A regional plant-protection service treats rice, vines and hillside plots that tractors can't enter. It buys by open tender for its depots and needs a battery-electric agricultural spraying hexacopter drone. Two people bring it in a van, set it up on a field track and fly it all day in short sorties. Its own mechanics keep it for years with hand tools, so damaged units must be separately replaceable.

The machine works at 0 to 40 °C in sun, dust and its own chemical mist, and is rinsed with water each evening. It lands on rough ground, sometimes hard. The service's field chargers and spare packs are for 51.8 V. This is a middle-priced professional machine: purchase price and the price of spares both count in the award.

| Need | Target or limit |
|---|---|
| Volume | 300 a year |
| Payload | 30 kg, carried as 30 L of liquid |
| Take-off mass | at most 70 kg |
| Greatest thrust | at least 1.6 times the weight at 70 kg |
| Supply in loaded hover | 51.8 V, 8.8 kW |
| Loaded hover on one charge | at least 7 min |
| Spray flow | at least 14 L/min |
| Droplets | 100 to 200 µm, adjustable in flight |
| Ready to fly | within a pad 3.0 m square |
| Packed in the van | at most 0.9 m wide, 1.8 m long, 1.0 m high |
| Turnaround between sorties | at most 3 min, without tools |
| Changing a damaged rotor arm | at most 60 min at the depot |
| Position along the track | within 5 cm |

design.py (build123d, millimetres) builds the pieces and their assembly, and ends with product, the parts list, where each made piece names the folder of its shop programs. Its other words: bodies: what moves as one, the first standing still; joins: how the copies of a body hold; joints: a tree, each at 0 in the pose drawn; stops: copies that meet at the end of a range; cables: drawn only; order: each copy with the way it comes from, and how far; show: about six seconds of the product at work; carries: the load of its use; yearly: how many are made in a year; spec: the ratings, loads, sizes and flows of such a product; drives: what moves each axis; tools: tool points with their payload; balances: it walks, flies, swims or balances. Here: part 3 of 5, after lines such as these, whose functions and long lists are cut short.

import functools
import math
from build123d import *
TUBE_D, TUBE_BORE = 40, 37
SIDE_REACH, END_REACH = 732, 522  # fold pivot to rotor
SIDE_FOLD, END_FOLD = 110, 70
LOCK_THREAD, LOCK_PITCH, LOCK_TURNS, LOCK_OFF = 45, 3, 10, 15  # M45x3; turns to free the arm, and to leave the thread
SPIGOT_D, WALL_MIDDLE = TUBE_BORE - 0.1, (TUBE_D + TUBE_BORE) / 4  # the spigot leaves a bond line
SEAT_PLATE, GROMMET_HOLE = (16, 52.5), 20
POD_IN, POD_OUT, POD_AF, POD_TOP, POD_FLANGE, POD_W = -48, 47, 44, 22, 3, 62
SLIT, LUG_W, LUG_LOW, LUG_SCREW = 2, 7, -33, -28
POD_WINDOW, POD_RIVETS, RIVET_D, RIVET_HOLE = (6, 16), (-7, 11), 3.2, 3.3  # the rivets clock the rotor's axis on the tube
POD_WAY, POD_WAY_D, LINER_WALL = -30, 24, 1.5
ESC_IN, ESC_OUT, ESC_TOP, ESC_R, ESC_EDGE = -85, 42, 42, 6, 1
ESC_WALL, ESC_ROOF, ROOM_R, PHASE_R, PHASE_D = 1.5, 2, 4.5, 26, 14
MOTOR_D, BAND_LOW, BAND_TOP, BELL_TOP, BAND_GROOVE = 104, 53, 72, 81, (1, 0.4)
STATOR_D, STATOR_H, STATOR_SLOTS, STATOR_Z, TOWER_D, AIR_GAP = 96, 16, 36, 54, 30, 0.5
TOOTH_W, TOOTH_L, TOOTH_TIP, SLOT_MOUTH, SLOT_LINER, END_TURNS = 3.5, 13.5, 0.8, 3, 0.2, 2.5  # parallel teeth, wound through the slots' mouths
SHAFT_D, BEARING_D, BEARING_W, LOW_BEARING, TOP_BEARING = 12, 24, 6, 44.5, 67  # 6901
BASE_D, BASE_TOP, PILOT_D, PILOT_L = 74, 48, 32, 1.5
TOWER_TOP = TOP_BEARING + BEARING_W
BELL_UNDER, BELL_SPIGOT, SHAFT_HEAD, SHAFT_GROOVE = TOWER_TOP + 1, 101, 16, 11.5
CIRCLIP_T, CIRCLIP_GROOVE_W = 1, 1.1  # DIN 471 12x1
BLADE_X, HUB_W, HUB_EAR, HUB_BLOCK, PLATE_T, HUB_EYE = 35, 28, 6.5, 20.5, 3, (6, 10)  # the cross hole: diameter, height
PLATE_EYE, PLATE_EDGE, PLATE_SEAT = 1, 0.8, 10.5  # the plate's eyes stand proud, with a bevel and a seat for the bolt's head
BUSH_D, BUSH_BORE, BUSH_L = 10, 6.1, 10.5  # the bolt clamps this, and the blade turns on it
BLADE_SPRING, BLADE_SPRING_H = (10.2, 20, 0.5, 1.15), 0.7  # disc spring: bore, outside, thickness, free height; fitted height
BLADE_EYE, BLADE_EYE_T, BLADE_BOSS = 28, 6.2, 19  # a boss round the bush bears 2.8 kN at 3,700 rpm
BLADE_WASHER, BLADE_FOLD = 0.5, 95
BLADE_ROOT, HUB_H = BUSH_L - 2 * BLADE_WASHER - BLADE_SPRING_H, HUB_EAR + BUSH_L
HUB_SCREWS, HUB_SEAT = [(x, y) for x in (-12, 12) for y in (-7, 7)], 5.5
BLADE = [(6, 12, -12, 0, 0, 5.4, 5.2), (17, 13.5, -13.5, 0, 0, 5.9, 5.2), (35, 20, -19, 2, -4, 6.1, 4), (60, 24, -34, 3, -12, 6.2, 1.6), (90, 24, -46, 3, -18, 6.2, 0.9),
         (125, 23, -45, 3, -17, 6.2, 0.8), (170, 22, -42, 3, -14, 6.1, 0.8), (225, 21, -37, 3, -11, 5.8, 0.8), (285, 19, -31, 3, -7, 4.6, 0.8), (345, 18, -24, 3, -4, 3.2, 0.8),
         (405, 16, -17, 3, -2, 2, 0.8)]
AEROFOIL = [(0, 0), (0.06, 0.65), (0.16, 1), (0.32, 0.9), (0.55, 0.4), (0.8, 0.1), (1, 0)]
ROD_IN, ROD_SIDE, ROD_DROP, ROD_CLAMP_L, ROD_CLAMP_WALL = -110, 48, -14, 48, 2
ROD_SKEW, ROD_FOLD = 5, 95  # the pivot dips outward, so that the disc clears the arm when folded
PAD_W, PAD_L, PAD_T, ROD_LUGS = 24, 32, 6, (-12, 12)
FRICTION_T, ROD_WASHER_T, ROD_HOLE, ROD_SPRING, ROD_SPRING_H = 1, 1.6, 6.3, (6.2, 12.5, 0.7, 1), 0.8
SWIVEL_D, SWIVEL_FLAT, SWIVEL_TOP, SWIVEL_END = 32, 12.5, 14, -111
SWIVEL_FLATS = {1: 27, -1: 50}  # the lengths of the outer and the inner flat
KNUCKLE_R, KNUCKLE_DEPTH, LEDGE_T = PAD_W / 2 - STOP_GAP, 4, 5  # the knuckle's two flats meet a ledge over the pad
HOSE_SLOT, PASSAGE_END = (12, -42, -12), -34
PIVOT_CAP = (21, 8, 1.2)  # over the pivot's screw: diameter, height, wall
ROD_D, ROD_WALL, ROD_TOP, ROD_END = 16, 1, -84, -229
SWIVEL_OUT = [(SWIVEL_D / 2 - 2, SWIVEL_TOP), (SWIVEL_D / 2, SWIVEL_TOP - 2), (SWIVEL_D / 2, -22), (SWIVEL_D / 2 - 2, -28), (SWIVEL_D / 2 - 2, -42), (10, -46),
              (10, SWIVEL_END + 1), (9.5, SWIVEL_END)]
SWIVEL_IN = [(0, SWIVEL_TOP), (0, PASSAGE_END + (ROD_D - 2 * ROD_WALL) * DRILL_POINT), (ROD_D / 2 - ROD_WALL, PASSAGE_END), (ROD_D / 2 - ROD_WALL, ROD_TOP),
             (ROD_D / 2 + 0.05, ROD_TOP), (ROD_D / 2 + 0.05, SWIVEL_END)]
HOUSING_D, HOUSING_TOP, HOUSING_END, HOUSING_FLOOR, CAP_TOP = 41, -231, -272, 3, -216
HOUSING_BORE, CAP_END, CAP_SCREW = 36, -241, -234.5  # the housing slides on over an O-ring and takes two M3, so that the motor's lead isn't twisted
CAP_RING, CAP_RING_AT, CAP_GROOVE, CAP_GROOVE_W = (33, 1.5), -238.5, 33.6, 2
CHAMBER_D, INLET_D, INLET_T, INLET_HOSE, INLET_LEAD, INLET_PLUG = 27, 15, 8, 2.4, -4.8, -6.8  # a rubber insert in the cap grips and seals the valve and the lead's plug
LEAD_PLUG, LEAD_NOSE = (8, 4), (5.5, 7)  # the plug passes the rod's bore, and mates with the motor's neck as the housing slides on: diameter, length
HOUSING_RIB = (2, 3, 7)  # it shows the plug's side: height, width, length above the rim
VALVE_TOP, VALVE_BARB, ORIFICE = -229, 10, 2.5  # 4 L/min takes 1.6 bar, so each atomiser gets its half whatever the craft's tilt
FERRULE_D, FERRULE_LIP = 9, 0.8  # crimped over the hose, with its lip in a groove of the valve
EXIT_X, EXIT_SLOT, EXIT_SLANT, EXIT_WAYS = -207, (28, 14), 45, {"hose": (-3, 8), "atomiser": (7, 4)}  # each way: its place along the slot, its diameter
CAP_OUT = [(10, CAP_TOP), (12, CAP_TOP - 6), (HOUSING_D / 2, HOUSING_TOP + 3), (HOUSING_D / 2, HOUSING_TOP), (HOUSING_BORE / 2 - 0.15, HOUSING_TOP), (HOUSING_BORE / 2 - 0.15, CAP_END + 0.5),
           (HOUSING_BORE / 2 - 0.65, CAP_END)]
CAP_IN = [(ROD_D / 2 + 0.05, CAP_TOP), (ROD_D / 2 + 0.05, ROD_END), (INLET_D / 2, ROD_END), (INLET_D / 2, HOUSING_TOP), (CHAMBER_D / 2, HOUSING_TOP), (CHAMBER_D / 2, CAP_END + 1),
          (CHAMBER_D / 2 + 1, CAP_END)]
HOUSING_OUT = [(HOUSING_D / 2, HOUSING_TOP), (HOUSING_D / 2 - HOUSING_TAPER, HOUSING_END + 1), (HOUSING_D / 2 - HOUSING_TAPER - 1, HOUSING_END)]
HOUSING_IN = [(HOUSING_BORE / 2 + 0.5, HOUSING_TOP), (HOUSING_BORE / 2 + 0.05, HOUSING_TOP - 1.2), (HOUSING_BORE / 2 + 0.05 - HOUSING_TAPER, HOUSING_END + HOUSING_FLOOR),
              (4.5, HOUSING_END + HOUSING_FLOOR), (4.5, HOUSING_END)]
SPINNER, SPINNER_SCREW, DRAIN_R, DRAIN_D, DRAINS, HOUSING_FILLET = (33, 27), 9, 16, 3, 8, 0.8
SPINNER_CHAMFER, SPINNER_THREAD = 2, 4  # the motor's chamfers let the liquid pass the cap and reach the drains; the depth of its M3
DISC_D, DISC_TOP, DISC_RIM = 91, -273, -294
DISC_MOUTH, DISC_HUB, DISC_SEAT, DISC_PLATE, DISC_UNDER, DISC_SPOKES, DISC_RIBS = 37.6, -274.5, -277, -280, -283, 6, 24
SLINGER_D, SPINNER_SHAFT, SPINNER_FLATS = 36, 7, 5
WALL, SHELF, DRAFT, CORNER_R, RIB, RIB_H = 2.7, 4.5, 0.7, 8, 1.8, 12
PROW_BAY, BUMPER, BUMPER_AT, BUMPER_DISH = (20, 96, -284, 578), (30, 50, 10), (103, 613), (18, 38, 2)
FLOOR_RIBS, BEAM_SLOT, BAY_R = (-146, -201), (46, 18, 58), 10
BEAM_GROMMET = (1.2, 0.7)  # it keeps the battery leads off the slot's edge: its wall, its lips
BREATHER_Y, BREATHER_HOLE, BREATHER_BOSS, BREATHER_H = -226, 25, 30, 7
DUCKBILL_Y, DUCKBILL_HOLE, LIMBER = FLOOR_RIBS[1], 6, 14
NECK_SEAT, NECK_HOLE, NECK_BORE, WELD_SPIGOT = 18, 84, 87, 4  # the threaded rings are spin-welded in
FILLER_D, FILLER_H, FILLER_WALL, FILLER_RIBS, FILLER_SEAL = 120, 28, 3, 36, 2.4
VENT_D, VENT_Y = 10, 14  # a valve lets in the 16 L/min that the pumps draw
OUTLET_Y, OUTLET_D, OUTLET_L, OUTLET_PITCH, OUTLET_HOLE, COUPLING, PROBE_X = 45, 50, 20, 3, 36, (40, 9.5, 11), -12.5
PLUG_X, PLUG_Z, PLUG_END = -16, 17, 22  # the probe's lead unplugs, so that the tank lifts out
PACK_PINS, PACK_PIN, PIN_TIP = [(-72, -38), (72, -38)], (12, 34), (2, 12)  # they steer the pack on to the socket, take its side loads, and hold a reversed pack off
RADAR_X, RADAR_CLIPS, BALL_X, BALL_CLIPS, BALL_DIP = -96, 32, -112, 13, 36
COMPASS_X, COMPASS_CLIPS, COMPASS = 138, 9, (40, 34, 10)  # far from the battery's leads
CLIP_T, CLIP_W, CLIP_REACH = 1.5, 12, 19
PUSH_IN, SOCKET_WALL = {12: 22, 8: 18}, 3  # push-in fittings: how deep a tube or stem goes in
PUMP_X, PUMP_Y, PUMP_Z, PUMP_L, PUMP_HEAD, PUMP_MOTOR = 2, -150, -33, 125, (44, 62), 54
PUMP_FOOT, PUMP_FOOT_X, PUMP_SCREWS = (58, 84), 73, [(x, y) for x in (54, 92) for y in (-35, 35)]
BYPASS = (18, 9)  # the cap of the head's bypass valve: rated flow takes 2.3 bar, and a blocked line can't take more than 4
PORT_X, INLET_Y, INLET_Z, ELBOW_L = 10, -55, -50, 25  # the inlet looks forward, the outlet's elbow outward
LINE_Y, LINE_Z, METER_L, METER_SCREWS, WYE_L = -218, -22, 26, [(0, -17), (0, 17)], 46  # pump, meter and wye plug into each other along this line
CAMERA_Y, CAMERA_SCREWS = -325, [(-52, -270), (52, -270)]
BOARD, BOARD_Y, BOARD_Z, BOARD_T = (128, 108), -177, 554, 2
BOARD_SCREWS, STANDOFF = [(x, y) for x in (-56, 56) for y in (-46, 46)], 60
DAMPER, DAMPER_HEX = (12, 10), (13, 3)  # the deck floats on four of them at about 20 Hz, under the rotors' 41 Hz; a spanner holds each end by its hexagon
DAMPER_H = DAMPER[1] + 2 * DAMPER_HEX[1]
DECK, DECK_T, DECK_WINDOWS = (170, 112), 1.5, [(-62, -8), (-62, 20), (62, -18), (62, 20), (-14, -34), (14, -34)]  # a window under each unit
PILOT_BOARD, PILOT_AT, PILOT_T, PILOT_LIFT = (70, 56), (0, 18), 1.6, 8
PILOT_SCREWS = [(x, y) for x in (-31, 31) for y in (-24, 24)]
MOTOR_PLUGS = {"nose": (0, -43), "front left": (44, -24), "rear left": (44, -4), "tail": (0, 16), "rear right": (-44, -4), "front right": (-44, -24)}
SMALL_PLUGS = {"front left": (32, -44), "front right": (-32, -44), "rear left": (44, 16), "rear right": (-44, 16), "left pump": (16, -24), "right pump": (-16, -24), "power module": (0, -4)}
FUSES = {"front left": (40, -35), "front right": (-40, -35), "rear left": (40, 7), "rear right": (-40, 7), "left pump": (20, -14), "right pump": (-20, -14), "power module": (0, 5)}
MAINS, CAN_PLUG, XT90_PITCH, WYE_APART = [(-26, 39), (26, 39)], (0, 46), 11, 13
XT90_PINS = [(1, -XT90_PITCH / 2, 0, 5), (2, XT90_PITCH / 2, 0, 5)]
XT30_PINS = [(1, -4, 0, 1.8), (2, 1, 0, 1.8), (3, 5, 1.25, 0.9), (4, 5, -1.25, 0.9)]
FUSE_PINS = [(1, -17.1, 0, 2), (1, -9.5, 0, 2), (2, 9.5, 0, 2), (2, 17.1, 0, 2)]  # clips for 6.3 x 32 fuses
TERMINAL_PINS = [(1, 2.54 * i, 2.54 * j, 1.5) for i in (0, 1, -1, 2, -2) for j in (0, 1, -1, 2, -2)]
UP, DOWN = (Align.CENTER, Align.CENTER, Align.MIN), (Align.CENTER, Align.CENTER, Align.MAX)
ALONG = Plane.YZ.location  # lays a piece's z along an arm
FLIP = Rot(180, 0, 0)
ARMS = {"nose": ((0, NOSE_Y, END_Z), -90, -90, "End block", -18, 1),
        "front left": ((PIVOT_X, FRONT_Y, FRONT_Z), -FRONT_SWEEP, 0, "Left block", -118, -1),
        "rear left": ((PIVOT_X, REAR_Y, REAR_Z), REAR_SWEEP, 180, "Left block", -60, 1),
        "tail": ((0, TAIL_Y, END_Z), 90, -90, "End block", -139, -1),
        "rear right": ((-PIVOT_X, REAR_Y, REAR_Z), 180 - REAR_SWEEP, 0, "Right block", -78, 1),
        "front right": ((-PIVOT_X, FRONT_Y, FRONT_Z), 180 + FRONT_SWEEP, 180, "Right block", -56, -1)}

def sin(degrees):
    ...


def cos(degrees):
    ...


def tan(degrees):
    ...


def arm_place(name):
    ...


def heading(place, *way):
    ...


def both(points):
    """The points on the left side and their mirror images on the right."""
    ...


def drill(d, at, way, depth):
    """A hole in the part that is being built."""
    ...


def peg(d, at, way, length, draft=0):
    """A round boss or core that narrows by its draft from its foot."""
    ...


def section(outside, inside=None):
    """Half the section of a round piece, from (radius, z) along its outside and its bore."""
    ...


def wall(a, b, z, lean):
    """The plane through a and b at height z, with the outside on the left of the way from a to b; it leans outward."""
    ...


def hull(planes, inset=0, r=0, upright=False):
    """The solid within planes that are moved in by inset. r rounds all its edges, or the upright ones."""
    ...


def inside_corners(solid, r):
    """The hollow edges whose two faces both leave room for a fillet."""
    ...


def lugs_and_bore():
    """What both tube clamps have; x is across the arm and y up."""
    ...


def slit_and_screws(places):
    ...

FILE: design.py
def stator_slots(liner=0):
    with BuildSketch() as slots:
        Circle(STATOR_D / 2 - TOOTH_TIP - liner)
        Circle(STATOR_D / 2 - TOOTH_L + liner, mode=Mode.SUBTRACT)
        with PolarLocations(0, STATOR_SLOTS):
            Rectangle(STATOR_D, TOOTH_W + 2 * liner, align=(Align.MIN, Align.CENTER), mode=Mode.SUBTRACT)
    return slots.sketch


def make_stator():
    """Laminations with open slots, on a spoked carrier."""
    with BuildPart() as stator:
        with BuildSketch():
            Circle(STATOR_D / 2)
            with PolarLocations(STATOR_D / 2 - TOOTH_TIP, STATOR_SLOTS, start_angle=180 / STATOR_SLOTS):
                Rectangle(4 * TOOTH_TIP, SLOT_MOUTH, mode=Mode.SUBTRACT)
            with PolarLocations(PHASE_R - 1, 6, start_angle=30):
                Circle(7.5, mode=Mode.SUBTRACT)
            Circle(TOWER_D / 2, mode=Mode.SUBTRACT)
        extrude(amount=STATOR_H)
        extrude(stator_slots(), amount=STATOR_H, mode=Mode.SUBTRACT)
    return stator.part


def make_winding():
    """The copper in the slots and its end turns."""
    with BuildPart() as winding:
        extrude(stator_slots(SLOT_LINER), amount=STATOR_H)
        with BuildSketch(Plane.XY.offset(-END_TURNS), Plane.XY.offset(STATOR_H)):
            Circle(STATOR_D / 2 - TOOTH_TIP - SLOT_LINER)
            Circle(STATOR_D / 2 - TOOTH_L, mode=Mode.SUBTRACT)
        extrude(amount=END_TURNS)
    return winding.part


def make_magnet_ring():
    bore, (wide, deep), middle = STATOR_D / 2 + AIR_GAP, BAND_GROOVE, (BAND_LOW + BAND_TOP) / 2
    with BuildPart() as ring:
        revolve(section([(MOTOR_D / 2, BAND_LOW), (MOTOR_D / 2, middle - wide / 2), (MOTOR_D / 2 - deep, middle), (MOTOR_D / 2, middle + wide / 2), (MOTOR_D / 2, BAND_TOP)],
                        [(BELL_SPIGOT / 2, BAND_LOW), (BELL_SPIGOT / 2, STATOR_Z), (bore, STATOR_Z), (bore, BAND_TOP - 2.2), (BELL_SPIGOT / 2, BAND_TOP - 2.2), (BELL_SPIGOT / 2, BAND_TOP)]), Axis.Z)
    return ring.part


def make_hub():
    with BuildPart() as hub:
        with BuildSketch():
            SlotCenterToCenter(2 * BLADE_X, HUB_W)
        extrude(amount=HUB_EAR)
        Box(2 * HUB_BLOCK, HUB_W, HUB_H, align=UP)
        with GridLocations(2 * BLADE_X, 0, 2, 1):
            Hole(3, 2 * HUB_H)  # M6
        with Locations(*((x, y, HUB_H) for x, y in HUB_SCREWS)):
            CounterBoreHole(2.25, 4, HUB_H - HUB_SEAT)
        Hole(SHAFT_HEAD / 2, 2 * HUB_H)  # centres on the shaft's head
        drill(HUB_EYE[0], (0, -HUB_W, HUB_EYE[1]), (0, 1, 0), 2 * HUB_W)
    return hub.part


def hub_plate_outline():
    with BuildSketch() as outline:
        Rectangle(2 * BLADE_X, HUB_W - 6)
        with GridLocations(2 * BLADE_X, 0, 2, 1):
            Circle(HUB_W / 2)
            Circle(3.1, mode=Mode.SUBTRACT)
    return outline.sketch


def make_hub_plate():
    with BuildPart() as plate:
        extrude(hub_plate_outline(), amount=PLATE_T)
        with BuildSketch(Plane.XY.offset(PLATE_T)):
            with GridLocations(2 * BLADE_X, 0, 2, 1):
                Circle(HUB_W / 2)
                Circle(PLATE_SEAT / 2, mode=Mode.SUBTRACT)
        extrude(amount=PLATE_EYE)
        chamfer(plate.edges().group_by(Axis.Z)[-1].group_by(SortBy.RADIUS)[-1], PLATE_EDGE)
    return plate.part


def make_blade_bush():
    with BuildPart() as bush:
        Cylinder(BUSH_D / 2, BUSH_L, align=UP)
        chamfer(bush.edges().group_by(Axis.Z)[-1], 0.3)
        Hole(BUSH_BORE / 2, 2 * BUSH_L)
    return bush.part


def camber(row, u):
    """A point on a section's middle line, from u = 0 at the leading edge to 1 at the trailing edge."""
    x, lead, trail, lead_z, trail_z = row[:5]
    arch = 0.04 * (lead - trail) * min(max(x - BLADE[1][0], 0) / 50, 1)
    return Vector(x, lead + (trail - lead) * u, lead_z + (trail_z - lead_z) * u + 4 * arch * u * (1 - u))


def aerofoil(row):
    thick, land = row[5:]
    top, under = ([camber(row, u) + Vector(0, 0, side * (land + (thick - land) * t) / 2) for u, t in AEROFOIL] for side in (1, -1))
    shares = [u for u, _ in AEROFOIL]
    return Wire([Edge.make_spline(top, parameters=shares), Edge.make_line(top[-1], under[-1]), Edge.make_spline(under, parameters=shares), Edge.make_line(under[0], top[0])])


@functools.cache
def make_blade_ccw():
    with BuildPart() as blade:
        add(Solid.make_loft([aerofoil(row) for row in BLADE]))
        Cylinder(BLADE_EYE / 2, BLADE_EYE_T)
        Cylinder(BLADE_BOSS / 2, BLADE_ROOT)
        Hole(BUSH_D / 2 + 0.1)
    return blade.part


def make_blade_cw():
    with BuildPart() as blade:
        add(make_blade_ccw())
        mirror(about=Plane.XZ, mode=Mode.REPLACE)
    return blade.part


# Spray rod

PIVOT_WAY = Vector(cos(ROD_SKEW), -sin(ROD_SKEW), 0)  # across the arm and up, as in the clamp's section
PAD_AT = Vector(ROD_SIDE, ROD_DROP, 0) - PIVOT_WAY * (SWIVEL_FLAT + FRICTION_T)
PAD = Plane(PAD_AT, x_dir=(0, 0, -1), z_dir=PIVOT_WAY)
LEDGE_W, PAD_ROOT = FRICTION_T + KNUCKLE_DEPTH - 0.4, TUBE_D / 2 + ROD_CLAMP_WALL + 0.2


def rod_clamp_section():
    lugs, bore = lugs_and_bore()
    with BuildSketch() as profile:
        Circle(TUBE_D / 2 + ROD_CLAMP_WALL)
        with Locations(Pos(PAD_AT) * Rot(0, 0, -ROD_SKEW)):
            Rectangle(PAD_T, PAD_W, align=(Align.MAX, Align.CENTER))
            with Locations((0, PAD_W / 2 - 1.25), (0, -PAD_W / 2 + 1.25)):
                Rectangle(PAD_AT.X - LUG_W, 2.5, align=(Align.MAX, Align.CENTER))
            with Locations((-PAD_T, PAD_W / 2)):
                Rectangle(PAD_T + LEDGE_W, LEDGE_T, align=(Align.MIN, Align.MIN))
        add(lugs)
        add(bore, mode=Mode.SUBTRACT)
    return profile.sketch


def make_rod_clamp():
    with BuildPart() as clamp:
        extrude(rod_clamp_section(), amount=ROD_CLAMP_L / 2, both=True)
        with Locations(*((PAD_ROOT, 0, end * (PAD_L + ROD_CLAMP_L) / 2) for end in (1, -1))):
            Box(TUBE_D, 2 * TUBE_D, ROD_CLAMP_L, align=(Align.MIN, Align.CENTER, Align.CENTER), mode=Mode.SUBTRACT)
        slit_and_screws(ROD_LUGS)
        drill(RIVET_HOLE, (0, 0, 0), (0, 1, 0), TUBE_D)
        drill(6, PAD_AT, -PIVOT_WAY, PAD_T + 0.5)  # M6
    return clamp.part


SWIVEL_FACE = Plane(origin=(0, 0, 0), x_dir=(-1, 0, 0), z_dir=(0, cos(ROD_SKEW), -sin(ROD_SKEW)))  # z is the pivot, away from the arm


def knuckle(hand):
    """Seen along the pivot: one flat meets the ledge when the rod hangs, the other when it is folded."""
    tilt, far = ROD_FOLD - 90, 4 * KNUCKLE_R
    x, y = KNUCKLE_R * cos(tilt), -KNUCKLE_R * sin(tilt)
    corners = [(0, 0), (x, y), (x - far * tan(tilt), y - far), (-far, y - far), (-far, KNUCKLE_R), (0, KNUCKLE_R)]
    with BuildSketch() as outline:
        Circle(KNUCKLE_R)
        Polygon(*[(hand * u, v) for u, v in corners][::-hand], align=None)
    return outline.sketch


def make_swivel(hand):
    with BuildPart() as swivel:
        revolve(section(SWIVEL_OUT, SWIVEL_IN), Axis.Z)
        for side, length in SWIVEL_FLATS.items():
            with BuildSketch(SWIVEL_FACE.offset(side * SWIVEL_FLAT)):
                with Locations((0, SWIVEL_TOP + 2)):
                    Rectangle(SWIVEL_D, length, align=(Align.CENTER, Align.MAX))
            extrude(amount=side * 10, mode=Mode.SUBTRACT)
        drill(ROD_HOLE, SWIVEL_FACE.z_dir * -SWIVEL_D, SWIVEL_FACE.z_dir, 2 * SWIVEL_D)
        with BuildSketch(SWIVEL_FACE.offset(KNUCKLE_DEPTH - SWIVEL_FLAT)):
            Rectangle(2 * SWIVEL_D, 2 * SWIVEL_D)
            add(knuckle(hand), mode=Mode.SUBTRACT)
        extrude(amount=-SWIVEL_D, mode=Mode.SUBTRACT)
        with BuildSketch(Plane.YZ):  # hose and lead go in here
            with Locations((0, (HOSE_SLOT[1] + HOSE_SLOT[2]) / 2)):
                SlotOverall(HOSE_SLOT[2] - HOSE_SLOT[1], HOSE_SLOT[0], rotation=90)
        extrude(amount=SWIVEL_D, both=True, mode=Mode.SUBTRACT)
    return swivel.part


def make_drop_rod():
    with BuildPart() as rod:
        with BuildSketch(Plane.XY.offset(ROD_END)):
            Circle(ROD_D / 2)
            Circle(ROD_D / 2 - ROD_WALL, mode=Mode.SUBTRACT)
        extrude(amount=ROD_TOP - ROD_END)
    return rod.part


def make_atomiser_cap():
    with BuildPart() as cap:
        revolve(section(CAP_OUT, CAP_IN), Axis.Z)
        with BuildSketch(Plane.XY.offset(CAP_RING_AT)):
            Circle(HOUSING_D / 2)
            Circle(CAP_GROOVE / 2, mode=Mode.SUBTRACT)
        extrude(amount=CAP_GROOVE_W / 2, both=True, mode=Mode.SUBTRACT)
        drill(3, (0, -HOUSING_D, CAP_SCREW), (0, 1, 0), 2 * HOUSING_D)  # M3
    return cap.part


def atomiser_cup():
    high, wide, over = HOUSING_RIB
    root = HOUSING_D / 2 + 0.15  # clear of the cap
    with BuildPart() as cup:
        revolve(section(HOUSING_OUT, HOUSING_IN), Axis.Z)
        with BuildSketch(Plane.XY.offset(HOUSING_TOP)), Locations((-root - high, 0)):
            Rectangle(high + 1.5, wide, align=(Align.MIN, Align.CENTER))
        extrude(amount=HOUSING_END + 1 - HOUSING_TOP, taper=0.6)
        fillet([edge for edge in inside_corners(cup.solid(), HOUSING_FILLET) if edge.length > wide], HOUSING_FILLET)
        with BuildSketch(Plane.XY.offset(HOUSING_TOP)), Locations((-root - high, 0)):
            Rectangle(high, wide, align=(Align.MIN, Align.CENTER))
        extrude(amount=over, taper=0.6)
        with Locations((0, 0, HOUSING_END)):
            with PolarLocations(DRAIN_R, DRAINS):
                Hole(DRAIN_D / 2, HOUSING_FLOOR + HOUSING_FILLET)  # the liquid cools the potted motor and drains into the disc
            with PolarLocations(SPINNER_SCREW, 2):
                Hole(1.7, HOUSING_FLOOR)
    return cup.part


def make_atomiser_housing():
    with BuildPart() as housing:
        add(atomiser_cup())
        drill(3.2, (0, -HOUSING_D, CAP_SCREW), (0, 1, 0), 2 * HOUSING_D)
    return housing.part


def disc_mouth():
    """The opening through which the liquid falls on the disc's slinger."""
    return Solid.make_cone(SLINGER_D / 2, DISC_MOUTH / 2, DISC_TOP - DISC_PLATE, Plane.XY.offset(DISC_PLATE))


def make_atomiser_disc():
    """A cone on six spokes. The slinger in its middle throws the liquid against its underside, where it runs out along the ribs."""
    r, rim_r, bore = HOUSING_D / 2, DISC_D / 2, 2.1
    cone = [(DISC_MOUTH / 2, DISC_TOP), (r + 1, DISC_TOP), (rim_r - 0.1, DISC_RIM + 3), (rim_r, DISC_RIM), (rim_r - 1.2, DISC_RIM), (rim_r - 1.4, DISC_RIM + 1.6), (r + 1.2, DISC_TOP - 2.6),
            (DISC_MOUTH / 2 + 0.1, DISC_TOP - 2)]
    with BuildPart() as disc:
        with BuildSketch(Plane.XZ) as spoke:
            Polygon((SLINGER_D / 2 - 2, DISC_TOP - 1), (r + 1, DISC_TOP - 1), (r + 12.5, DISC_UNDER), (SLINGER_D / 2 - 2, DISC_UNDER), align=None)
        drafted = hull([wall((0, way * 1.4), (way, way * 1.4), 0, 1) for way in (1, -1)]).moved(Pos(0, 0, DISC_TOP))
        web = (extrude(amount=2, both=True, mode=Mode.PRIVATE) & drafted).cut(disc_mouth())
        with PolarLocations(0, DISC_SPOKES):
            add(web)
        revolve(Face(Wire.make_polygon([(x, 0, z) for x, z in cone])), Axis.Z)
        revolve(section([(5.8, DISC_HUB), (6, DISC_PLATE), (SLINGER_D / 2, DISC_PLATE), (SLINGER_D / 2 - 0.1, DISC_UNDER)], [(bore, DISC_HUB), (bore, DISC_UNDER)]), Axis.Z)
        with BuildSketch(Plane.XY.offset(DISC_SEAT)):  # takes the shaft's two flats
            Circle(SPINNER_SHAFT / 2 + 0.05)
            Rectangle(SPINNER_FLATS + 0.1, 2 * SPINNER_SHAFT, mode=Mode.INTERSECT)
        extrude(amount=DISC_HUB - DISC_SEAT, mode=Mode.SUBTRACT)
        with BuildSketch(Plane.XZ) as rib:
            Polygon((r + 14, DISC_TOP - 11), (rim_r - 0.8, DISC_RIM + 2.4), (rim_r - 0.8, DISC_RIM + 0.4), (r + 14, DISC_TOP - 13), align=None)
        blade = extrude(amount=0.5, both=True, mode=Mode.PRIVATE)
        with PolarLocations(0, DISC_RIBS):
            add(blade)
    return disc.part


# Boards and their deck

def flat_piece(size, thickness, radius, holes):
    with BuildPart() as flat:
        with BuildSketch():
            RectangleRounded(*size, radius)
            for d, places in holes:
                with Locations(*places):
                    Circle(d / 2, mode=Mode.SUBTRACT)
        extrude(amount=thickness)
    return flat.part


DECK_HOLES = [(4.5, BOARD_SCREWS), (4.2, [(PILOT_AT[0] + x, PILOT_AT[1] + y) for x, y in PILOT_SCREWS]), (44, [PILOT_AT]), (22, DECK_WINDOWS)]


def make_power_board():
    sockets = ((XT90_PINS, MOTOR_PLUGS.values()), (XT30_PINS, SMALL_PLUGS.values()), (FUSE_PINS, FUSES.values()), (TERMINAL_PINS, MAINS))
    holes = {4.3: BOARD_SCREWS}
    for pins, places in sockets:
        for _, x, y, hole in pins:
            holes.setdefault(hole, []).extend((at[0] + x, at[1] + y) for at in places)
    return flat_piece(BOARD, BOARD_T, 4, holes.items())


def make_autopilot():
    return flat_piece(PILOT_BOARD, PILOT_T, 3, [(3.2, PILOT_SCREWS)])


def make_avionics_deck():
    return flat_piece(DECK, DECK_T, 4, DECK_HOLES)


# Bought parts

def screw(d, length, head, high, key, dome=0.0, tip=0.0):
    tip = tip or 0.1 * d
    with BuildPart() as part:
        revolve(section([(head / 2 - (dome or 0.05 * head), high), *([(head / 2 - dome / 3, high * 0.6)] if dome else []), (head / 2, high * (0.2 if dome else 0.9)), (head / 2, 0),
                         (d / 2, 0), (d / 2, tip - length), (max(d / 2 - tip, 0.4), -length)]), Axis.Z)
        with BuildSketch(Plane.XY.offset(high)):
            RegularPolygon(key / 2, 6, major_radius=False)
        extrude(amount=-0.55 * high, mode=Mode.SUBTRACT)
    return part.part


def cap_screw(d, length):
    return screw(d, length, {4: 7, 5: 8.5, 6: 10}[d], d, d - 1)


def button_screw(d, length):
    return screw(d, length, min(1.9 * d, 10.5), 0.55 * d, {3: 2, 4: 2.5, 5: 3, 6: 4}[d], 0.5 * d)


def tapping_screw(d, length):
    return screw(d, length, 1.9 * d, 0.83 * d, 0.6 * d, 0.3 * d, 0.8 * d)


def ring(bore, outside, high, low=0):
    with BuildPart() as part:
        with BuildSketch(Plane.XY.offset(low)):
            Circle(outside / 2)
            if bore:
                Circle(bore / 2, mode=Mode.SUBTRACT)
        extrude(amount=high)
    return part.part


def turned(outside, bore=0):
    with BuildPart() as part:
        revolve(section(outside, [(bore / 2, outside[0][1]), (bore / 2, outside[-1][1])]), Axis.Z)
    return part.part


def hex_nut(d, locking=True):
    flats, body, high = {4: (7, 3.2, 5), 6: (10, 5.2, 7)}[d]
    with BuildPart() as nut:
        with BuildSketch():
            RegularPolygon(flats / 2, 6, major_radius=False)
        extrude(amount=body)
        if locking:
            Cylinder(0.47 * flats, high, align=UP)
        Hole(d / 2)
    return nut.part


def shoulder_screw(d, length, thread_d, thread_l, head):
    """z = 0 is the face of the shoulder that seats."""
    with BuildPart() as part:
        with Locations((0, 0, length)):
            add(screw(thread_d, length + thread_l, *head))
        Cylinder(d / 2 - 0.01, length, align=UP)
    return part.part


def make_circlip():
    inner = SHAFT_GROOVE / 2
    with BuildPart() as clip:
        with BuildSketch():
            with Locations((0, 0.4)):
                Circle(inner + 1.4)
            with Locations((0, -0.6 * inner)):
                Rectangle(10, inner, align=(Align.CENTER, Align.MAX))
            Circle(inner + 3.3, mode=Mode.INTERSECT)
            Circle(inner, mode=Mode.SUBTRACT)
            Rectangle(3.3, 2 * inner, align=(Align.CENTER, Align.MAX), mode=Mode.SUBTRACT)
        extrude(amount=CIRCLIP_T)
    return clip.part


def make_standoff():
    with BuildPart() as post:
        with BuildSketch():
            RegularPolygon(3.5, 6, major_radius=False)
        extrude(amount=STANDOFF)
        Cylinder(2, 8, align=DOWN)
        drill(4, (0, 0, STANDOFF), (0, 0, -1), 10)
    return post.part


def grommet(panel, hole=GROMMET_HOLE, bore=15):
    """A flange on one side of the panel, and on the other a nose with a lip that is pushed through."""
    r = hole / 2
    return turned([(r + 1.5, -2), (r + 2.5, -1), (r + 2.5, 0), (r, 0), (r, panel), (r + 1, panel), (r + 1, panel + 0.5), (r - 0.5, panel + 2)], bore)


def cable_liner(hole, length):
    """Slit, so that it goes round the harness once the plugs are through; z = 0 is the underside of its collar."""
    r = hole / 2
    return turned([(r - 0.05, -length), (r + 0.1, 0.5 - length), (r + 0.1, 0), (r + 1, 0), (r + 1, 1)], hole - 2 * LINER_WALL)


def make_blind_rivet():
    """As set through a clamp and the tube."""
    grip = POD_AF / 2 - TUBE_BORE / 2 + 0.15
    return turned([(1.7, -grip - RIVET_D), (2.3, -grip - 1), (RIVET_D / 2, -grip), (RIVET_D / 2, 0), (3.3, 0), (3.3, 0.4), (1.2, 1.1)])


def make_damper():
    """Gel between two hexagon plates, each with an M4 stud."""
    r, (flats, thick) = DAMPER[0] / 2, DAMPER_HEX
    with BuildPart() as damper:
        revolve(section([(2, -8), (2, thick), (r, thick), (r - 1.5, DAMPER_H / 2), (r, DAMPER_H - thick), (2, DAMPER_H - thick), (2, DAMPER_H + 8)]), Axis.Z)
        with BuildSketch(Plane.XY, Plane.XY.offset(DAMPER_H - thick)):
            RegularPolygon(flats / 2, 6, major_radius=False)
        extrude(amount=thick)
    return damper.part


def make_pack_pin():
    (d, high), (tip, cone) = PACK_PIN, PIN_TIP
    with BuildPart() as pin:
        revolve(section([(d / 2, 0), (d / 2, high - cone), (tip / 2, high)]), Axis.Z)
        drill(4, (0, 0, 0), (0, 0, 1), 12)
    return pin.part


def make_bumper():
    with BuildPart() as bumper:
        add(case(BUMPER))
        with BuildSketch(Plane.XY.offset(BUMPER[2])):
            RectangleRounded(*BUMPER_DISH[:2], 3)
        extrude(amount=-BUMPER_DISH[2], taper=30, mode=Mode.SUBTRACT)
    return bumper.part


def o_ring(bore, cord):
    with BuildPart() as part:
        Torus((bore + cord) / 2, cord / 2)
    return part.part


def disc_spring(bore, outside, thick, free):
    """Drawn at its free height."""
    with BuildPart() as spring:
        with BuildSketch(Plane.XZ):
            Polygon((outside / 2, 0), (outside / 2, thick), (bore / 2, free), (bore / 2, free - thick), align=None)
            fillet(vertices(), 0.12 * thick)
        revolve(axis=Axis.Z)
    return spring.part


def make_inlet_seal():
    r = CHAMBER_D / 2 + 0.8
    with BuildPart() as seal:
        revolve(section([(r - 1, HOUSING_TOP), (r, HOUSING_TOP - 1), (r, HOUSING_TOP - INLET_T)]), Axis.Z)
        for x in (INLET_HOSE, INLET_PLUG):
            drill(7.7, (x, 0, HOUSING_TOP), (0, 0, -1), INLET_T)
    return seal.part


def make_lead_plug():
    """Its back bears on the cap's shoulder; its key and its four pins aren't drawn."""
    (d, length), (nose, reach) = LEAD_PLUG, LEAD_NOSE
    low = HOUSING_TOP - length
    return turned([(d / 2, HOUSING_TOP), (d / 2, low), (nose / 2, low), (nose / 2, low - reach + 0.6), (nose / 2 - 0.6, low - reach)])


def make_ferrule():
    """As crimped."""
    with BuildPart() as ferrule:
        add(ring(8, FERRULE_D, VALVE_BARB, VALVE_TOP))
        add(ring(6, FERRULE_D, FERRULE_LIP, VALVE_TOP))
    return ferrule.part


def make_beam_grommet():
    """A lip on each side of the beam's floor keeps it in the slot.."""
    (length, width, _), (lining, lip) = BEAM_SLOT, BEAM_GROMMET
    with BuildPart() as edging:
        for z, high, grow in ((-lining, lining, lip), (0, WALL, 0), (WALL, lining, lip)):
            with BuildSketch(Plane.XY.offset(z)):
                SlotOverall(length + 2 * grow, width + 2 * grow, rotation=90)
                SlotOverall(length - 2 * lining, width - 2 * lining, rotation=90, mode=Mode.SUBTRACT)
            extrude(amount=high)
    return edging.part


def make_arm_grommet():
    """As it lies in the wall of the tube, whose axis is z: a lip inside, a neck, and a flange outside."""
    way = Vector(sin(EXIT_SLANT), 0, cos(EXIT_SLANT))
    with BuildPart() as grommet_:
        for grow, bore, outside in ((1, TUBE_BORE - 3, TUBE_BORE), (0, TUBE_BORE, TUBE_D), (3, TUBE_D, TUBE_D + 3)):
            with BuildSketch(Plane.YZ):
                SlotOverall(*(size + 2 * grow for size in EXIT_SLOT), rotation=90)
            add(extrude(amount=TUBE_D, mode=Mode.PRIVATE) & ring(bore, outside, 2 * TUBE_D, -TUBE_D))
        for z, d in EXIT_WAYS.values():
            drill(d, Vector(WALL_MIDDLE, 0, z) - way * TUBE_D / 2, way, TUBE_D)
    return grommet_.part


def make_pivot_cap():
    """Grips the rim of the large washer, on whose underside z = 0."""
    d, high, thick = PIVOT_CAP
    with BuildPart() as cap:
        revolve(section([(d / 2, 0.3), (d / 2 - 0.5, high - 1), (d / 2 - 1.5, high)],
                        [(8.95, 0.3), (8.95, ROD_WASHER_T), (8.4, ROD_WASHER_T), (8.4, high - thick), (0, high - thick), (0, high)]), Axis.Z)
    return cap.part


def make_breather():
    """Pushed into the floor's boss from below; z = 0 is the floor's underside."""
    r = BREATHER_HOLE / 2
    with BuildPart() as breather:
        add(grommet(BREATHER_H, BREATHER_HOLE, BREATHER_HOLE - 4))
        Cylinder(r, 0.4, align=UP)  # the membrane
    return breather.part


def make_duckbill():
    """Its lips are drawn as a cone with a pinhole."""
    r = DUCKBILL_HOLE / 2
    return turned([(1, -8), (r - 0.5, -1.5), (r + 1.5, -1.5), (r + 1.5, 0), (r, 0), (r, WALL), (r + 0.8, WALL), (r, WALL + 0.8)], 1.2)


def make_vent_valve():
    """Snaps into the filler cap from below; z = 0 is the underside of the cap's top."""
    r = VENT_D / 2
    with BuildPart() as valve:
        revolve(section([(r + 2, -5), (r + 3, 0), (r + 0.1, 0), (r + 0.1, FILLER_WALL), (r + 0.7, FILLER_WALL), (r - 0.3, FILLER_WALL + 0.8)],
                        [(0, -5), (0, -3), (r - 2, -3), (r - 2, FILLER_WALL + 0.8)]), Axis.Z)
    return valve.part


def make_drip_valve():
    """The hose goes over its barb; the poppet and spring behind the orifice aren't drawn."""
    low = HOUSING_TOP - INLET_T
    return turned([(4.5, low - 1), (4.5, low), (4, low), (4, VALVE_TOP), (3, VALVE_TOP), (3, VALVE_TOP + 4), (3.4, VALVE_TOP + 4), (2.7, VALVE_TOP + VALVE_BARB)], ORIFICE)


def make_phase_bush():
    """Lines the phase leads' way through the motor's base and the controller housing."""
    r = PHASE_D / 2
    return turned([(r + 1, BASE_TOP + 0.8), (r + 1, BASE_TOP), (r + 0.05, BASE_TOP), (r + 0.05, ESC_TOP), (r - 0.1, ESC_TOP), (r - 0.3, ESC_TOP - ESC_ROOF)][::-1], 11.4)


def p_clip(d, reach):
    """Its legs lie on z = 0, and what it holds runs along y."""
    with BuildPart() as clip:
        with BuildSketch(Plane.XZ):
            with Locations((0, d / 2 + CLIP_T)):
                Circle(d / 2 + CLIP_T)
            Rectangle(reach + 6, 2 * CLIP_T, align=(Align.MIN, Align.MIN))
            with Locations((0, d / 2 + CLIP_T)):
                Circle(d / 2, mode=Mode.SUBTRACT)
        extrude(amount=CLIP_W / 2, both=True)
        drill(4.3, (reach, 0, 0), (0, 0, 1), 2 * CLIP_T)
    return clip.part


def case(size, radius=3):
    with BuildPart() as box:
        with BuildSketch():
            RectangleRounded(*size[:2], radius)
        extrude(amount=size[2])
        chamfer(box.edges().group_by(Axis.Z)[-1], radius / 4)
    return box.part


def plug(size, pins, key=0):
    """A socket or terminal with its plug in it, and its pins through the board."""
    with BuildPart() as body:
        Box(*size, align=UP)
        if key:
            chamfer(body.edges().filter_by(Axis.Z).group_by(Axis.X)[0], key)
        for _, x, y, hole in pins:
            add(peg(hole - 0.3, (x, y, 0), (0, 0, -1), BOARD_T + 1))
    return body.part


def push_in(d, mouth, way, length):
    """A socket for a tube of diameter d, with its collet and O-ring left out; way points into it."""
    add(peg(d + 2 * SOCKET_WALL, mouth, way, length))
    drill(d, mouth, way, PUSH_IN[d])


def pump(side):
    """x runs from the head to the motor's end, and z = 0 is the face of its feet.."""
    (head, across), elbow, outward = PUMP_HEAD, Vector(side * PORT_X, LINE_Y - PUMP_Y, LINE_Z), Vector(side, 0, 0)
    with BuildPart() as body:
        with BuildSketch(Plane.YZ):
            with Locations((0, PUMP_Z)):
                RectangleRounded(across, across, 6)
        extrude(amount=side * head)
        add(peg(PUMP_MOTOR, (0, 0, PUMP_Z), outward, PUMP_L))
        add(peg(BYPASS[0], (side * head / 2, 0, PUMP_Z - across / 2), (0, 0, -1), BYPASS[1]))
        with Locations((side * PUMP_FOOT_X, 0, 0)):
            Box(*PUMP_FOOT, 3, align=DOWN)
            Box(PUMP_FOOT[0], 24, 10, align=DOWN)
        add(peg(19, (elbow.X, 0, LINE_Z), (0, -1, 0), 9.5 - elbow.Y))
        push_in(12, (elbow.X, INLET_Y, INLET_Z), (0, 1, 0), -INLET_Y)
        push_in(12, elbow + outward * ELBOW_L, -outward, ELBOW_L)
        drill(9, elbow - outward * 4, outward, ELBOW_L)
        for x, y in PUMP_SCREWS:
            drill(4.5, (side * x, y, 0), (0, 0, -1), 3)
        drill(20.2, (side * 16, 0, PUMP_Z), outward, PUMP_L)  # room for its rotor
    return body.part


def make_flow_meter():
    """The liquid runs along +x; z = 0 is the face of its foot."""
    stem = METER_L / 2 + PUSH_IN[12]
    with BuildPart() as meter:
        Box(METER_L - 8, 2 * METER_SCREWS[1][1] + 10, 3, align=DOWN)
        Cylinder(11.5, 10 - LINE_Z, align=DOWN)
        add([peg(17, (-METER_L / 2, 0, LINE_Z), (1, 0, 0), METER_L), peg(12, (-stem, 0, LINE_Z), (1, 0, 0), 2 * stem)])
        drill(8, (-stem, 0, LINE_Z), (1, 0, 0), 2 * stem)
        for x, y in METER_SCREWS:
            drill(4.5, (x, y, 0), (0, 0, -1), 3)
    return meter.part

def make_wye():
    """The mouth for the meter's stem is at the origin, and the two branches open toward +x."""
    with BuildPart() as piece:
        with BuildSketch(Plane.YZ.offset(PUSH_IN[12])):
            SlotCenterToCenter(WYE_APART, 8 + 2 * SOCKET_WALL)
        extrude(amount=WYE_L - PUSH_IN[12])
        push_in(12, (0, 0, 0), (1, 0, 0), PUSH_IN[12] + 4)
        drill(9, (0, 0, 0), (1, 0, 0), PUSH_IN[12] + 3)
        with BuildSketch(Plane.YZ.offset(PUSH_IN[12] + 1.5)):
            SlotCenterToCenter(WYE_APART, 6)
        extrude(amount=WYE_L - PUSH_IN[12] - PUSH_IN[8] - 1.5, mode=Mode.SUBTRACT)
        for side in (1, -1):
            drill(8, (WYE_L, side * WYE_APART / 2, 0), (-1, 0, 0), PUSH_IN[8])
    return piece.part


def make_level_probe():
    """A rod in the tank, and outside the cap an M8 socket; z = 0 is the end of the tank's neck."""
    with BuildPart() as probe:
        add([peg(4, (0, 0, -40), (0, 0, 1), 47), peg(8, (PLUG_X - PROBE_X, 0, 5), (0, 0, 1), 8.5)])
    return probe.part


def make_probe_plug():
    """Angled; its lead leaves along -y."""
    with BuildPart() as body:
        revolve(section([(5.5, 8), (5.5, PLUG_Z + 4), (4.5, PLUG_Z + 5)]), Axis.Z)
        add(peg(7, (0, 0, PLUG_Z + 0.5), (0, -1, 0), PLUG_END, 3))
        drill(7.7, (0, 0, 8), (0, 0, 1), 5.5)
    return body.part


def make_compass():
    with BuildPart() as compass:
        with BuildSketch():
            with Locations((8, 0)):
                RectangleRounded(*COMPASS[:2], 4)
        extrude(amount=-COMPASS[2])
        for side in (1, -1):
            drill(4, (CLIP_REACH, side * COMPASS_CLIPS, 0), (0, 0, -1), 9)
    return compass.part


def weld_fitting(d, length, hole, bore):
    """A threaded ring of the tank."""
    throat = hole / 2 - 3
    with BuildPart() as fitting:
        revolve(section([(hole / 2, -WELD_SPIGOT), (hole / 2, 0), (d / 2, 0), (d / 2, length - 1), (d / 2 - 1, length)], [(throat, -WELD_SPIGOT), (throat, 0), (bore / 2, 5), (bore / 2, length)]), Axis.Z)
    return fitting.part


def make_outlet_cap():
    """z = 0 is the end of the tank's neck."""
    with BuildPart() as cap:
        revolve(section([(OUTLET_D / 2 + 4, -16), (OUTLET_D / 2 + 4, 4), (10, 5), (10, 21)], [(OUTLET_D / 2, -16), (OUTLET_D / 2, 0), (9, 0), (9, -44), (0, -44), (0, 21)]), Axis.Z)
        x, y, z = COUPLING
        add([peg(17.6, (0, -y - 9, z), (0, 1, 0), 2 * y + 18), *(peg(17, (x, side * y, z), (-1, 0, 0), x) for side in (1, -1))])
        drill(11, (0, -y - 5, z), (0, 1, 0), 2 * y + 10)
        for side in (1, -1):
            drill(12, (x, side * y, z), (-1, 0, 0), 10)
            drill(9, (x, side * y, z), (-1, 0, 0), x)
        drill(12, (0, 0, z + 5), (0, 0, -1), 57)
        for z in (-10, -22, -34):  # the strainer's windows
            drill(9, (0, -10, z), (0, 1, 0), 20)
        drill(4, (PROBE_X, 0, 6), (0, 0, -1), 7)  # for the level probe
    return cap.part


def make_nose_camera():
    """z = 0 is the face of its foot, and it looks along -y."""
    with BuildPart() as camera:
        with BuildSketch(Plane.XZ.offset(-30)):
            with Locations((0, -5)):
                SlotOverall(100, 32)
        extrude(amount=32)
        with Locations((0, 46, 0)):
            Box(118, 34, 3, align=DOWN)
        for x, d in ((-34, 26), (0, 20), (34, 26)):
            add(peg(d, (x, 0, -5), (0, -1, 0), 7))
            drill(d - 8, (x, -7, -5), (0, 1, 0), 2)
        for x, y in CAMERA_SCREWS:
            drill(4.5, (x, y - CAMERA_Y, 0), (0, 0, -1), 3)
    return camera.part


def make_radar():
    with BuildPart() as radar:
        with BuildSketch():
            with Locations((12, 0)):
                RectangleRounded(44, 134, 6)
        extrude(amount=-4)
        with BuildSketch(Plane.XY.offset(-4)):
            with Locations((22, 0)):
                RectangleRounded(66, 104, 4)
        extrude(amount=-14, taper=4)
        for side in (1, -1):
            drill(4, (CLIP_REACH, side * RADAR_CLIPS, 0), (0, 0, -1), 9)
    return radar.part


def make_ball_mount():
    with BuildPart() as mount:
        revolve(section([(32, 0), (34, -2), (34, -12), (33, -12), (33, -14), (34, -14), (34, -26), (33, -29)], [(0, 0), (0, -22), (12, -22), (8, -29)]), Axis.Z)
        for side in (1, -1):
            drill(4, (CLIP_REACH, side * BALL_CLIPS, 0), (0, 0, -1), 9)
    return mount.part


def make_ball_camera():
    with BuildPart() as camera:
        revolve(section([(11.8, -22.1), (7.9, -29), (31, -29), (31, -34), (26, -40), (12, -42)]), Axis.Z)
        with Locations((0, 0, -49)):
            Sphere(19.5)
        with Locations((10, 0, -48)):
            Cylinder(16, 22, align=DOWN)
        drill(22, (10, 0, -70), (0, 0, 1), 2)
        add(peg(6, (0, -25, -49), (0, 1, 0), 50))
    return camera.part


def make_spinner_motor():
    """Stands on the housing's floor, with its shaft down and its socket up.."""
    floor, r, edge = HOUSING_END + HOUSING_FLOOR, SPINNER[0] / 2, SPINNER_CHAMFER
    with BuildPart() as motor:
        revolve(section([(4.45, HOUSING_END), (4.45, floor), (r - edge, floor), (r, floor + edge), (r, floor + SPINNER[1] - edge), (r - edge, floor + SPINNER[1])]), Axis.Z)
        drill(7.1, (0, 0, HOUSING_END), (0, 0, 1), 24)
        mouth = (INLET_PLUG, 0, HOUSING_TOP - LEAD_PLUG[1])
        add(peg(LEAD_PLUG[0], mouth, (0, 0, -1), mouth[2] - floor - SPINNER[1]))
        drill(LEAD_NOSE[0] + 0.1, mouth, (0, 0, -1), LEAD_NOSE[1] + 0.3)
        for x in (-SPINNER_SCREW, SPINNER_SCREW):
            drill(3, (x, 0, floor), (0, 0, 1), SPINNER_THREAD)
    return motor.part


def make_spinner_shaft():
    """Its end has two flats and an M4 thread.."""
    with BuildPart() as shaft:
        revolve(section([(SPINNER_SHAFT / 2, HOUSING_END + 23.9), (SPINNER_SHAFT / 2, DISC_SEAT), (2, DISC_SEAT), (2, DISC_UNDER - 6.5)]), Axis.Z)
        with Locations(*both([(SPINNER_FLATS / 2 + 1, 0, DISC_SEAT)])):
            Box(2, SPINNER_SHAFT, DISC_HUB - DISC_SEAT + 0.5, align=UP, mode=Mode.SUBTRACT)
    return shaft.part


# Where each copy lies, what moves as one, and the order of assembly
# Screws in tapped metal, the dampers' studs and their plain nuts are set with thread locker, and are listed as plain threads

PLACES, BODIES = {}, {"frame": []}
JOINS, JOINTS, STOPS, DRIVES, CABLES = [], [], [], [], []
HERE = Location()


def fit(piece, place, body="frame"):
    PLACES.setdefault(piece, []).append(place)
    BODIES.setdefault(body, []).append(f"{piece}-{len(PLACES[piece])}")
    return BODIES[body][-1]


def copies(piece, shape):
    return [shape.moved(place) for place in PLACES[piece]]


def put(names, place=HERE, way=(0, 0, 1), travel=30):
    return {"put": [names] if isinstance(names, str) else list(names), "from": list(heading(place, *way)), "travel": travel}


def group(name, first, *steps):
    return {"group": name, "steps": [{"put": [first] if isinstance(first, str) else first}, *steps]}


def screws(piece, places, body="frame", travel=30):
    """The step that drives a set of parallel screws."""
    return put([fit(piece, place, body) for place in places], places[0], travel=travel)


def joint(name, kind, on, place, way, **more):
    JOINTS.append({"name": name, "type": kind, "on": on, "moves": name, "at": list(place.position), "axis": list(heading(place, *way)), **more})


def turn_to(name, angle):
    """How far a rotor turns from its place until its blades lie at this angle to the arm."""
    return ((ARMS[name][1] + angle - ARMS[name][4]) * ARMS[name][5]) % 180


def stowed(name, turn):
    """How far a blade of a parked rotor folds until it lies along the arm: outward on the front arms, inward on the others."""
    lies = ARMS[name][4] + ARMS[name][5] * turn_to(name, 90) + turn - ARMS[name][1]
    return ((0 if name.startswith("front") else 180) - lies + 180) % 360 - 180


def before_folding(name):
    ready = {f"{name} lock": 360 * LOCK_TURNS, f"{name} rotor": turn_to(name, 0 if name.startswith("rear") else 90)}
    if name.startswith("rear"):
        front = name.replace("rear", "front")
        return {**ready, f"{name} rod": ROD_FOLD, f"{front} rotor": turn_to(front, 90)}
    if name.startswith("front"):
        rear = name.replace("front", "rear")
        return {**before_folding(rear), f"{rear} arm": SIDE_FOLD, **ready}
    return ready


def reach_of(name):
    return SIDE_REACH if " " in name else END_REACH


def pod_place(name):
    return arm_place(name) * Pos(reach_of(name), 0, 0)


def hinge_place(name):
    return arm_place(name) * Rot(ARMS[name][2], 0, 0)


def hand_of(name):
    """1 if the spray rod hangs on the arm's +y side: it is the side that the arm folds away from."""
    return 1 if ARMS[name][2] else -1


def tube_of(name):
    return "End tube" if " " not in name else "Side tube" if hand_of(name) > 0 else "Mirrored side tube"


def rod_place(name):
    return pod_place(name) * Pos(ROD_IN, hand_of(name) * ROD_SIDE, ROD_DROP) * Rot(0, 0, 90 - 90 * hand_of(name))


def lay_motor(name):
    arm, rotor, pod = f"{name} arm", f"{name} rotor", pod_place(name)
    spin = Pos(pod.position) * Rot(0, 0, ARMS[name][4])
    base, stator, winding = fit("Motor base", pod, arm), fit("Stator", pod * Pos(0, 0, STATOR_Z), arm), fit("Winding", pod * Pos(0, 0, STATOR_Z), arm)
    low, top = ([fit("Bearing outer ring", pod * Pos(0, 0, z), arm), fit("Bearing inner ring", spin * Pos(0, 0, z), rotor)] for z in (LOW_BEARING, TOP_BEARING))
    bell, shaft, magnets = (fit(piece, spin, rotor) for piece in ("Motor bell", "Motor shaft", "Magnet ring"))
    shim, clip = fit("Shim", spin * Pos(0, 0, TOWER_TOP), rotor), fit("Circlip", spin * Pos(0, 0, LOW_BEARING - CIRCLIP_T), rotor)
    bush = fit("Phase bush", pod * Pos(PHASE_R, 0, 0), arm)
    JOINS.extend([[bush, base, "press"], [stator, base, "glue"], [magnets, bell, "glue"], [shaft, bell, "press"], [low[0], base, "glue"], [top[0], base, "glue"],
                  [low[1], shaft, "press"], [top[1], shaft, "press"], [clip, shaft, "snap"]])
    joint(rotor, "hinge", arm, pod, (0, 0, ARMS[name][5]))
    DRIVES.append({"joint": rotor, "by": [stator, magnets], "rated": 5, "peak": 10, "speed": 3700 * 6, "brake": False})  # 52 A and 105 A; the controller's limit, at which the propeller takes the peak and gives 220 N
    down = (0, 0, -1)
    return [group(f"{name} bell", bell, put(shaft, travel=50), put(shim, way=down, travel=40), put(top, way=down, travel=40), put(magnets, way=down, travel=40)),  # each bearing is pressed on by its inner ring
            group(f"{name} motor", base, put(bush), put([stator, winding]), put(f"@{name} bell", travel=45), put(low, way=down), put(clip, way=down))]


def lay_propeller(name):
    """The two blades of a rotor are paired by weight to 0.2 g."""
    rotor, hub = f"{name} rotor", Pos(pod_place(name).position) * Rot(0, 0, ARMS[name][4]) * Pos(0, 0, BELL_TOP)
    boss = fit("Hub", hub, rotor)
    steps = [put(boss), screws("Screw M4x12", [hub * Pos(x, y, HUB_SEAT) for x, y in HUB_SCREWS], rotor)]
    pivots = [hub * Rot(0, 0, turn) * Pos(BLADE_X, 0, 0) for turn in (0, 180)]
    stack = (("Blade bush", HUB_EAR), ("Blade washer", HUB_EAR), ("Blade washer", HUB_H - BLADE_SPRING_H - BLADE_WASHER))
    bushes, lower, upper = ([fit(piece, pivot * Pos(0, 0, z), rotor) for pivot in pivots] for piece, z in stack)
    springs = [fit("Blade spring", pivot * Pos(0, 0, HUB_H + (BLADE_SPRING[3] - BLADE_SPRING_H) / 2) * FLIP, rotor) for pivot in pivots]  # the inner edge bears on the upper washer
    blades = []
    for k, pivot in enumerate(pivots):
        body = f"{name} blade {'AB'[k]}"
        blades.append(fit("Anticlockwise blade" if ARMS[name][5] > 0 else "Clockwise blade", pivot * Pos(0, 0, HUB_EAR + BLADE_WASHER + BLADE_ROOT / 2), body))
        joint(body, "hinge", rotor, pivot, (0, 0, 1), range=[-BLADE_FOLD, BLADE_FOLD], holds_by=[upper[k], blades[k]])  # the disc spring gives 0.3 N m of friction against 0.15 of weight
        STOPS.extend({"joint": body, "at": at, "between": [blades[k], boss]} for at in (-BLADE_FOLD, BLADE_FOLD))
    return steps + [put(bushes), put(lower), put(blades), put(upper), put(springs), put(fit("Hub plate", hub * Pos(0, 0, HUB_H), rotor)),
                    screws("Blade bolt", [pivot * Pos(0, 0, HUB_H + PLATE_T) for pivot in pivots], rotor)]


def pinch(place, along, body):
    """The screws across a clamp's slit, drawn to 1 N m, which the carbon tube bears."""
    return screws("Screw M4x16", [place * Pos(-SLIT / 2 - LUG_W, LUG_SCREW, z) * Rot(0, -90, 0) for z in along], body)


def rivets(places, tube, body):
    """Blind rivets through a clamp and the arm's tube."""
    names = [fit("Blind rivet", place, body) for place in places]
    JOINS.extend([name, tube, "stake"] for name in names)
    return put(names, places[0], travel=15)


def lay_rod(name, tube):
    """The steps on the arm, and those for the rod itself."""
    arm, rod, disc, at, hand = f"{name} arm", f"{name} rod", f"{name} disc", rod_place(name), hand_of(name)
    seat = pod_place(name) * Pos(ROD_IN, 0, 0) * Rot(0, 0, 90 - 90 * hand) * ALONG
    clamp, pad = fit("Rod clamp", seat, arm), seat * PAD.location
    on_arm = [put(clamp, pod_place(name), (1, 0, 0), POD_OUT - ROD_IN + ROD_CLAMP_L), pinch(seat, ROD_LUGS, arm),
              rivets([seat * Rot(-90, 0, 0) * Pos(0, 0, TUBE_D / 2 + ROD_CLAMP_WALL)], tube, arm)]
    on_arm.append(put(eyelet := fit("Arm grommet", pod_place(name) * Pos(EXIT_X, 0, 0) * Rot(90 - 90 * hand, 0, 0) * ALONG, arm), pod_place(name), (0, hand, 0), 15))
    swivel, stem, cap = (fit(piece, at, rod) for piece in (f"{'Left' if hand > 0 else 'Right'} swivel", "Drop rod", "Atomiser cap"))
    keyed = at * Rot(0, 0, 90 - 90 * hand)  # the plug lies inboard
    housing, motor, inlet = (fit(piece, keyed, rod) for piece in ("Atomiser housing", "Atomiser motor", "Inlet seal"))
    valve, ferrule, lead = (fit(piece, keyed * Pos(x, 0, 0), rod) for piece, x in (("Drip valve", INLET_HOSE), ("Hose ferrule", INLET_HOSE), ("Atomiser plug", INLET_PLUG)))
    seal = fit("Cap O-ring", at * Pos(0, 0, CAP_RING_AT), rod)
    shaft, plate = fit("Atomiser shaft", at, disc), fit("Atomiser disc", at, disc)
    washer, down = fit("Friction washer", pad, arm), (0, 0, -1)
    outside = FRICTION_T + 2 * SWIVEL_FLAT
    plain, knob = (fit(piece, pad * Pos(0, 0, outside), arm) for piece in ("Large washer M6", "Pivot cap"))
    JOINS.extend([[clamp, tube, "clamp"], [inlet, cap, "press"], [valve, inlet, "press"], [ferrule, valve, "crimp"], [lead, inlet, "press"], [stem, swivel, "glue"], [stem, cap, "glue"],
                  [eyelet, tube, "snap"], [knob, plain, "press"]])
    joint(rod, "hinge", arm, pad, (0, 0, hand), range=[0, ROD_FOLD], holds_by=[washer, swivel])  # the disc spring gives 2 N m of friction against 0.5 of weight
    STOPS.extend({"joint": rod, "at": end, "between": [swivel, clamp]} for end in (0, ROD_FOLD))
    joint(disc, "hinge", rod, at, (0, 0, 1))
    DRIVES.append({"joint": disc, "by": [motor, shaft], "rated": 0.19, "peak": 0.25, "speed": 13000 * 6, "brake": False})  # 4 L/min at 12,000 rpm takes 0.17
    own = [group(f"{name} atomiser", housing, put([motor, shaft], travel=70), screws("Screw M3x6", [at * Pos(x, 0, HOUSING_END) * FLIP for x in (-SPINNER_SCREW, SPINNER_SCREW)], rod),
                 put(plate, way=down), put(fit("Nut M4", at * Pos(0, 0, DISC_UNDER) * FLIP, disc), way=down)),
           group(f"{name} valve", valve, put(ferrule)),
           group(f"{name} spray rod", swivel, put(stem, way=down, travel=50), put(cap, way=down), put(seal, way=down), put(inlet, way=down), put(f"@{name} valve", way=down),
                 put(lead, way=down), put(f"@{name} atomiser", way=down),
                 *(screws("Screw M3x6", [at * Pos(0, 0, CAP_SCREW) * Rot(turn, 0, 0) * Pos(0, 0, HOUSING_D / 2)], rod) for turn in (90, -90))),
           put(washer, pad), put(f"@{name} spray rod", pad), put(plain, pad),
           put(fit("Rod spring", pad * Pos(0, 0, outside + ROD_WASHER_T), arm), pad), screws("Button screw M6x35", [pad * Pos(0, 0, outside + ROD_WASHER_T + ROD_SPRING_H)], arm, 45),
           put(knob, pad)]
    return on_arm, own
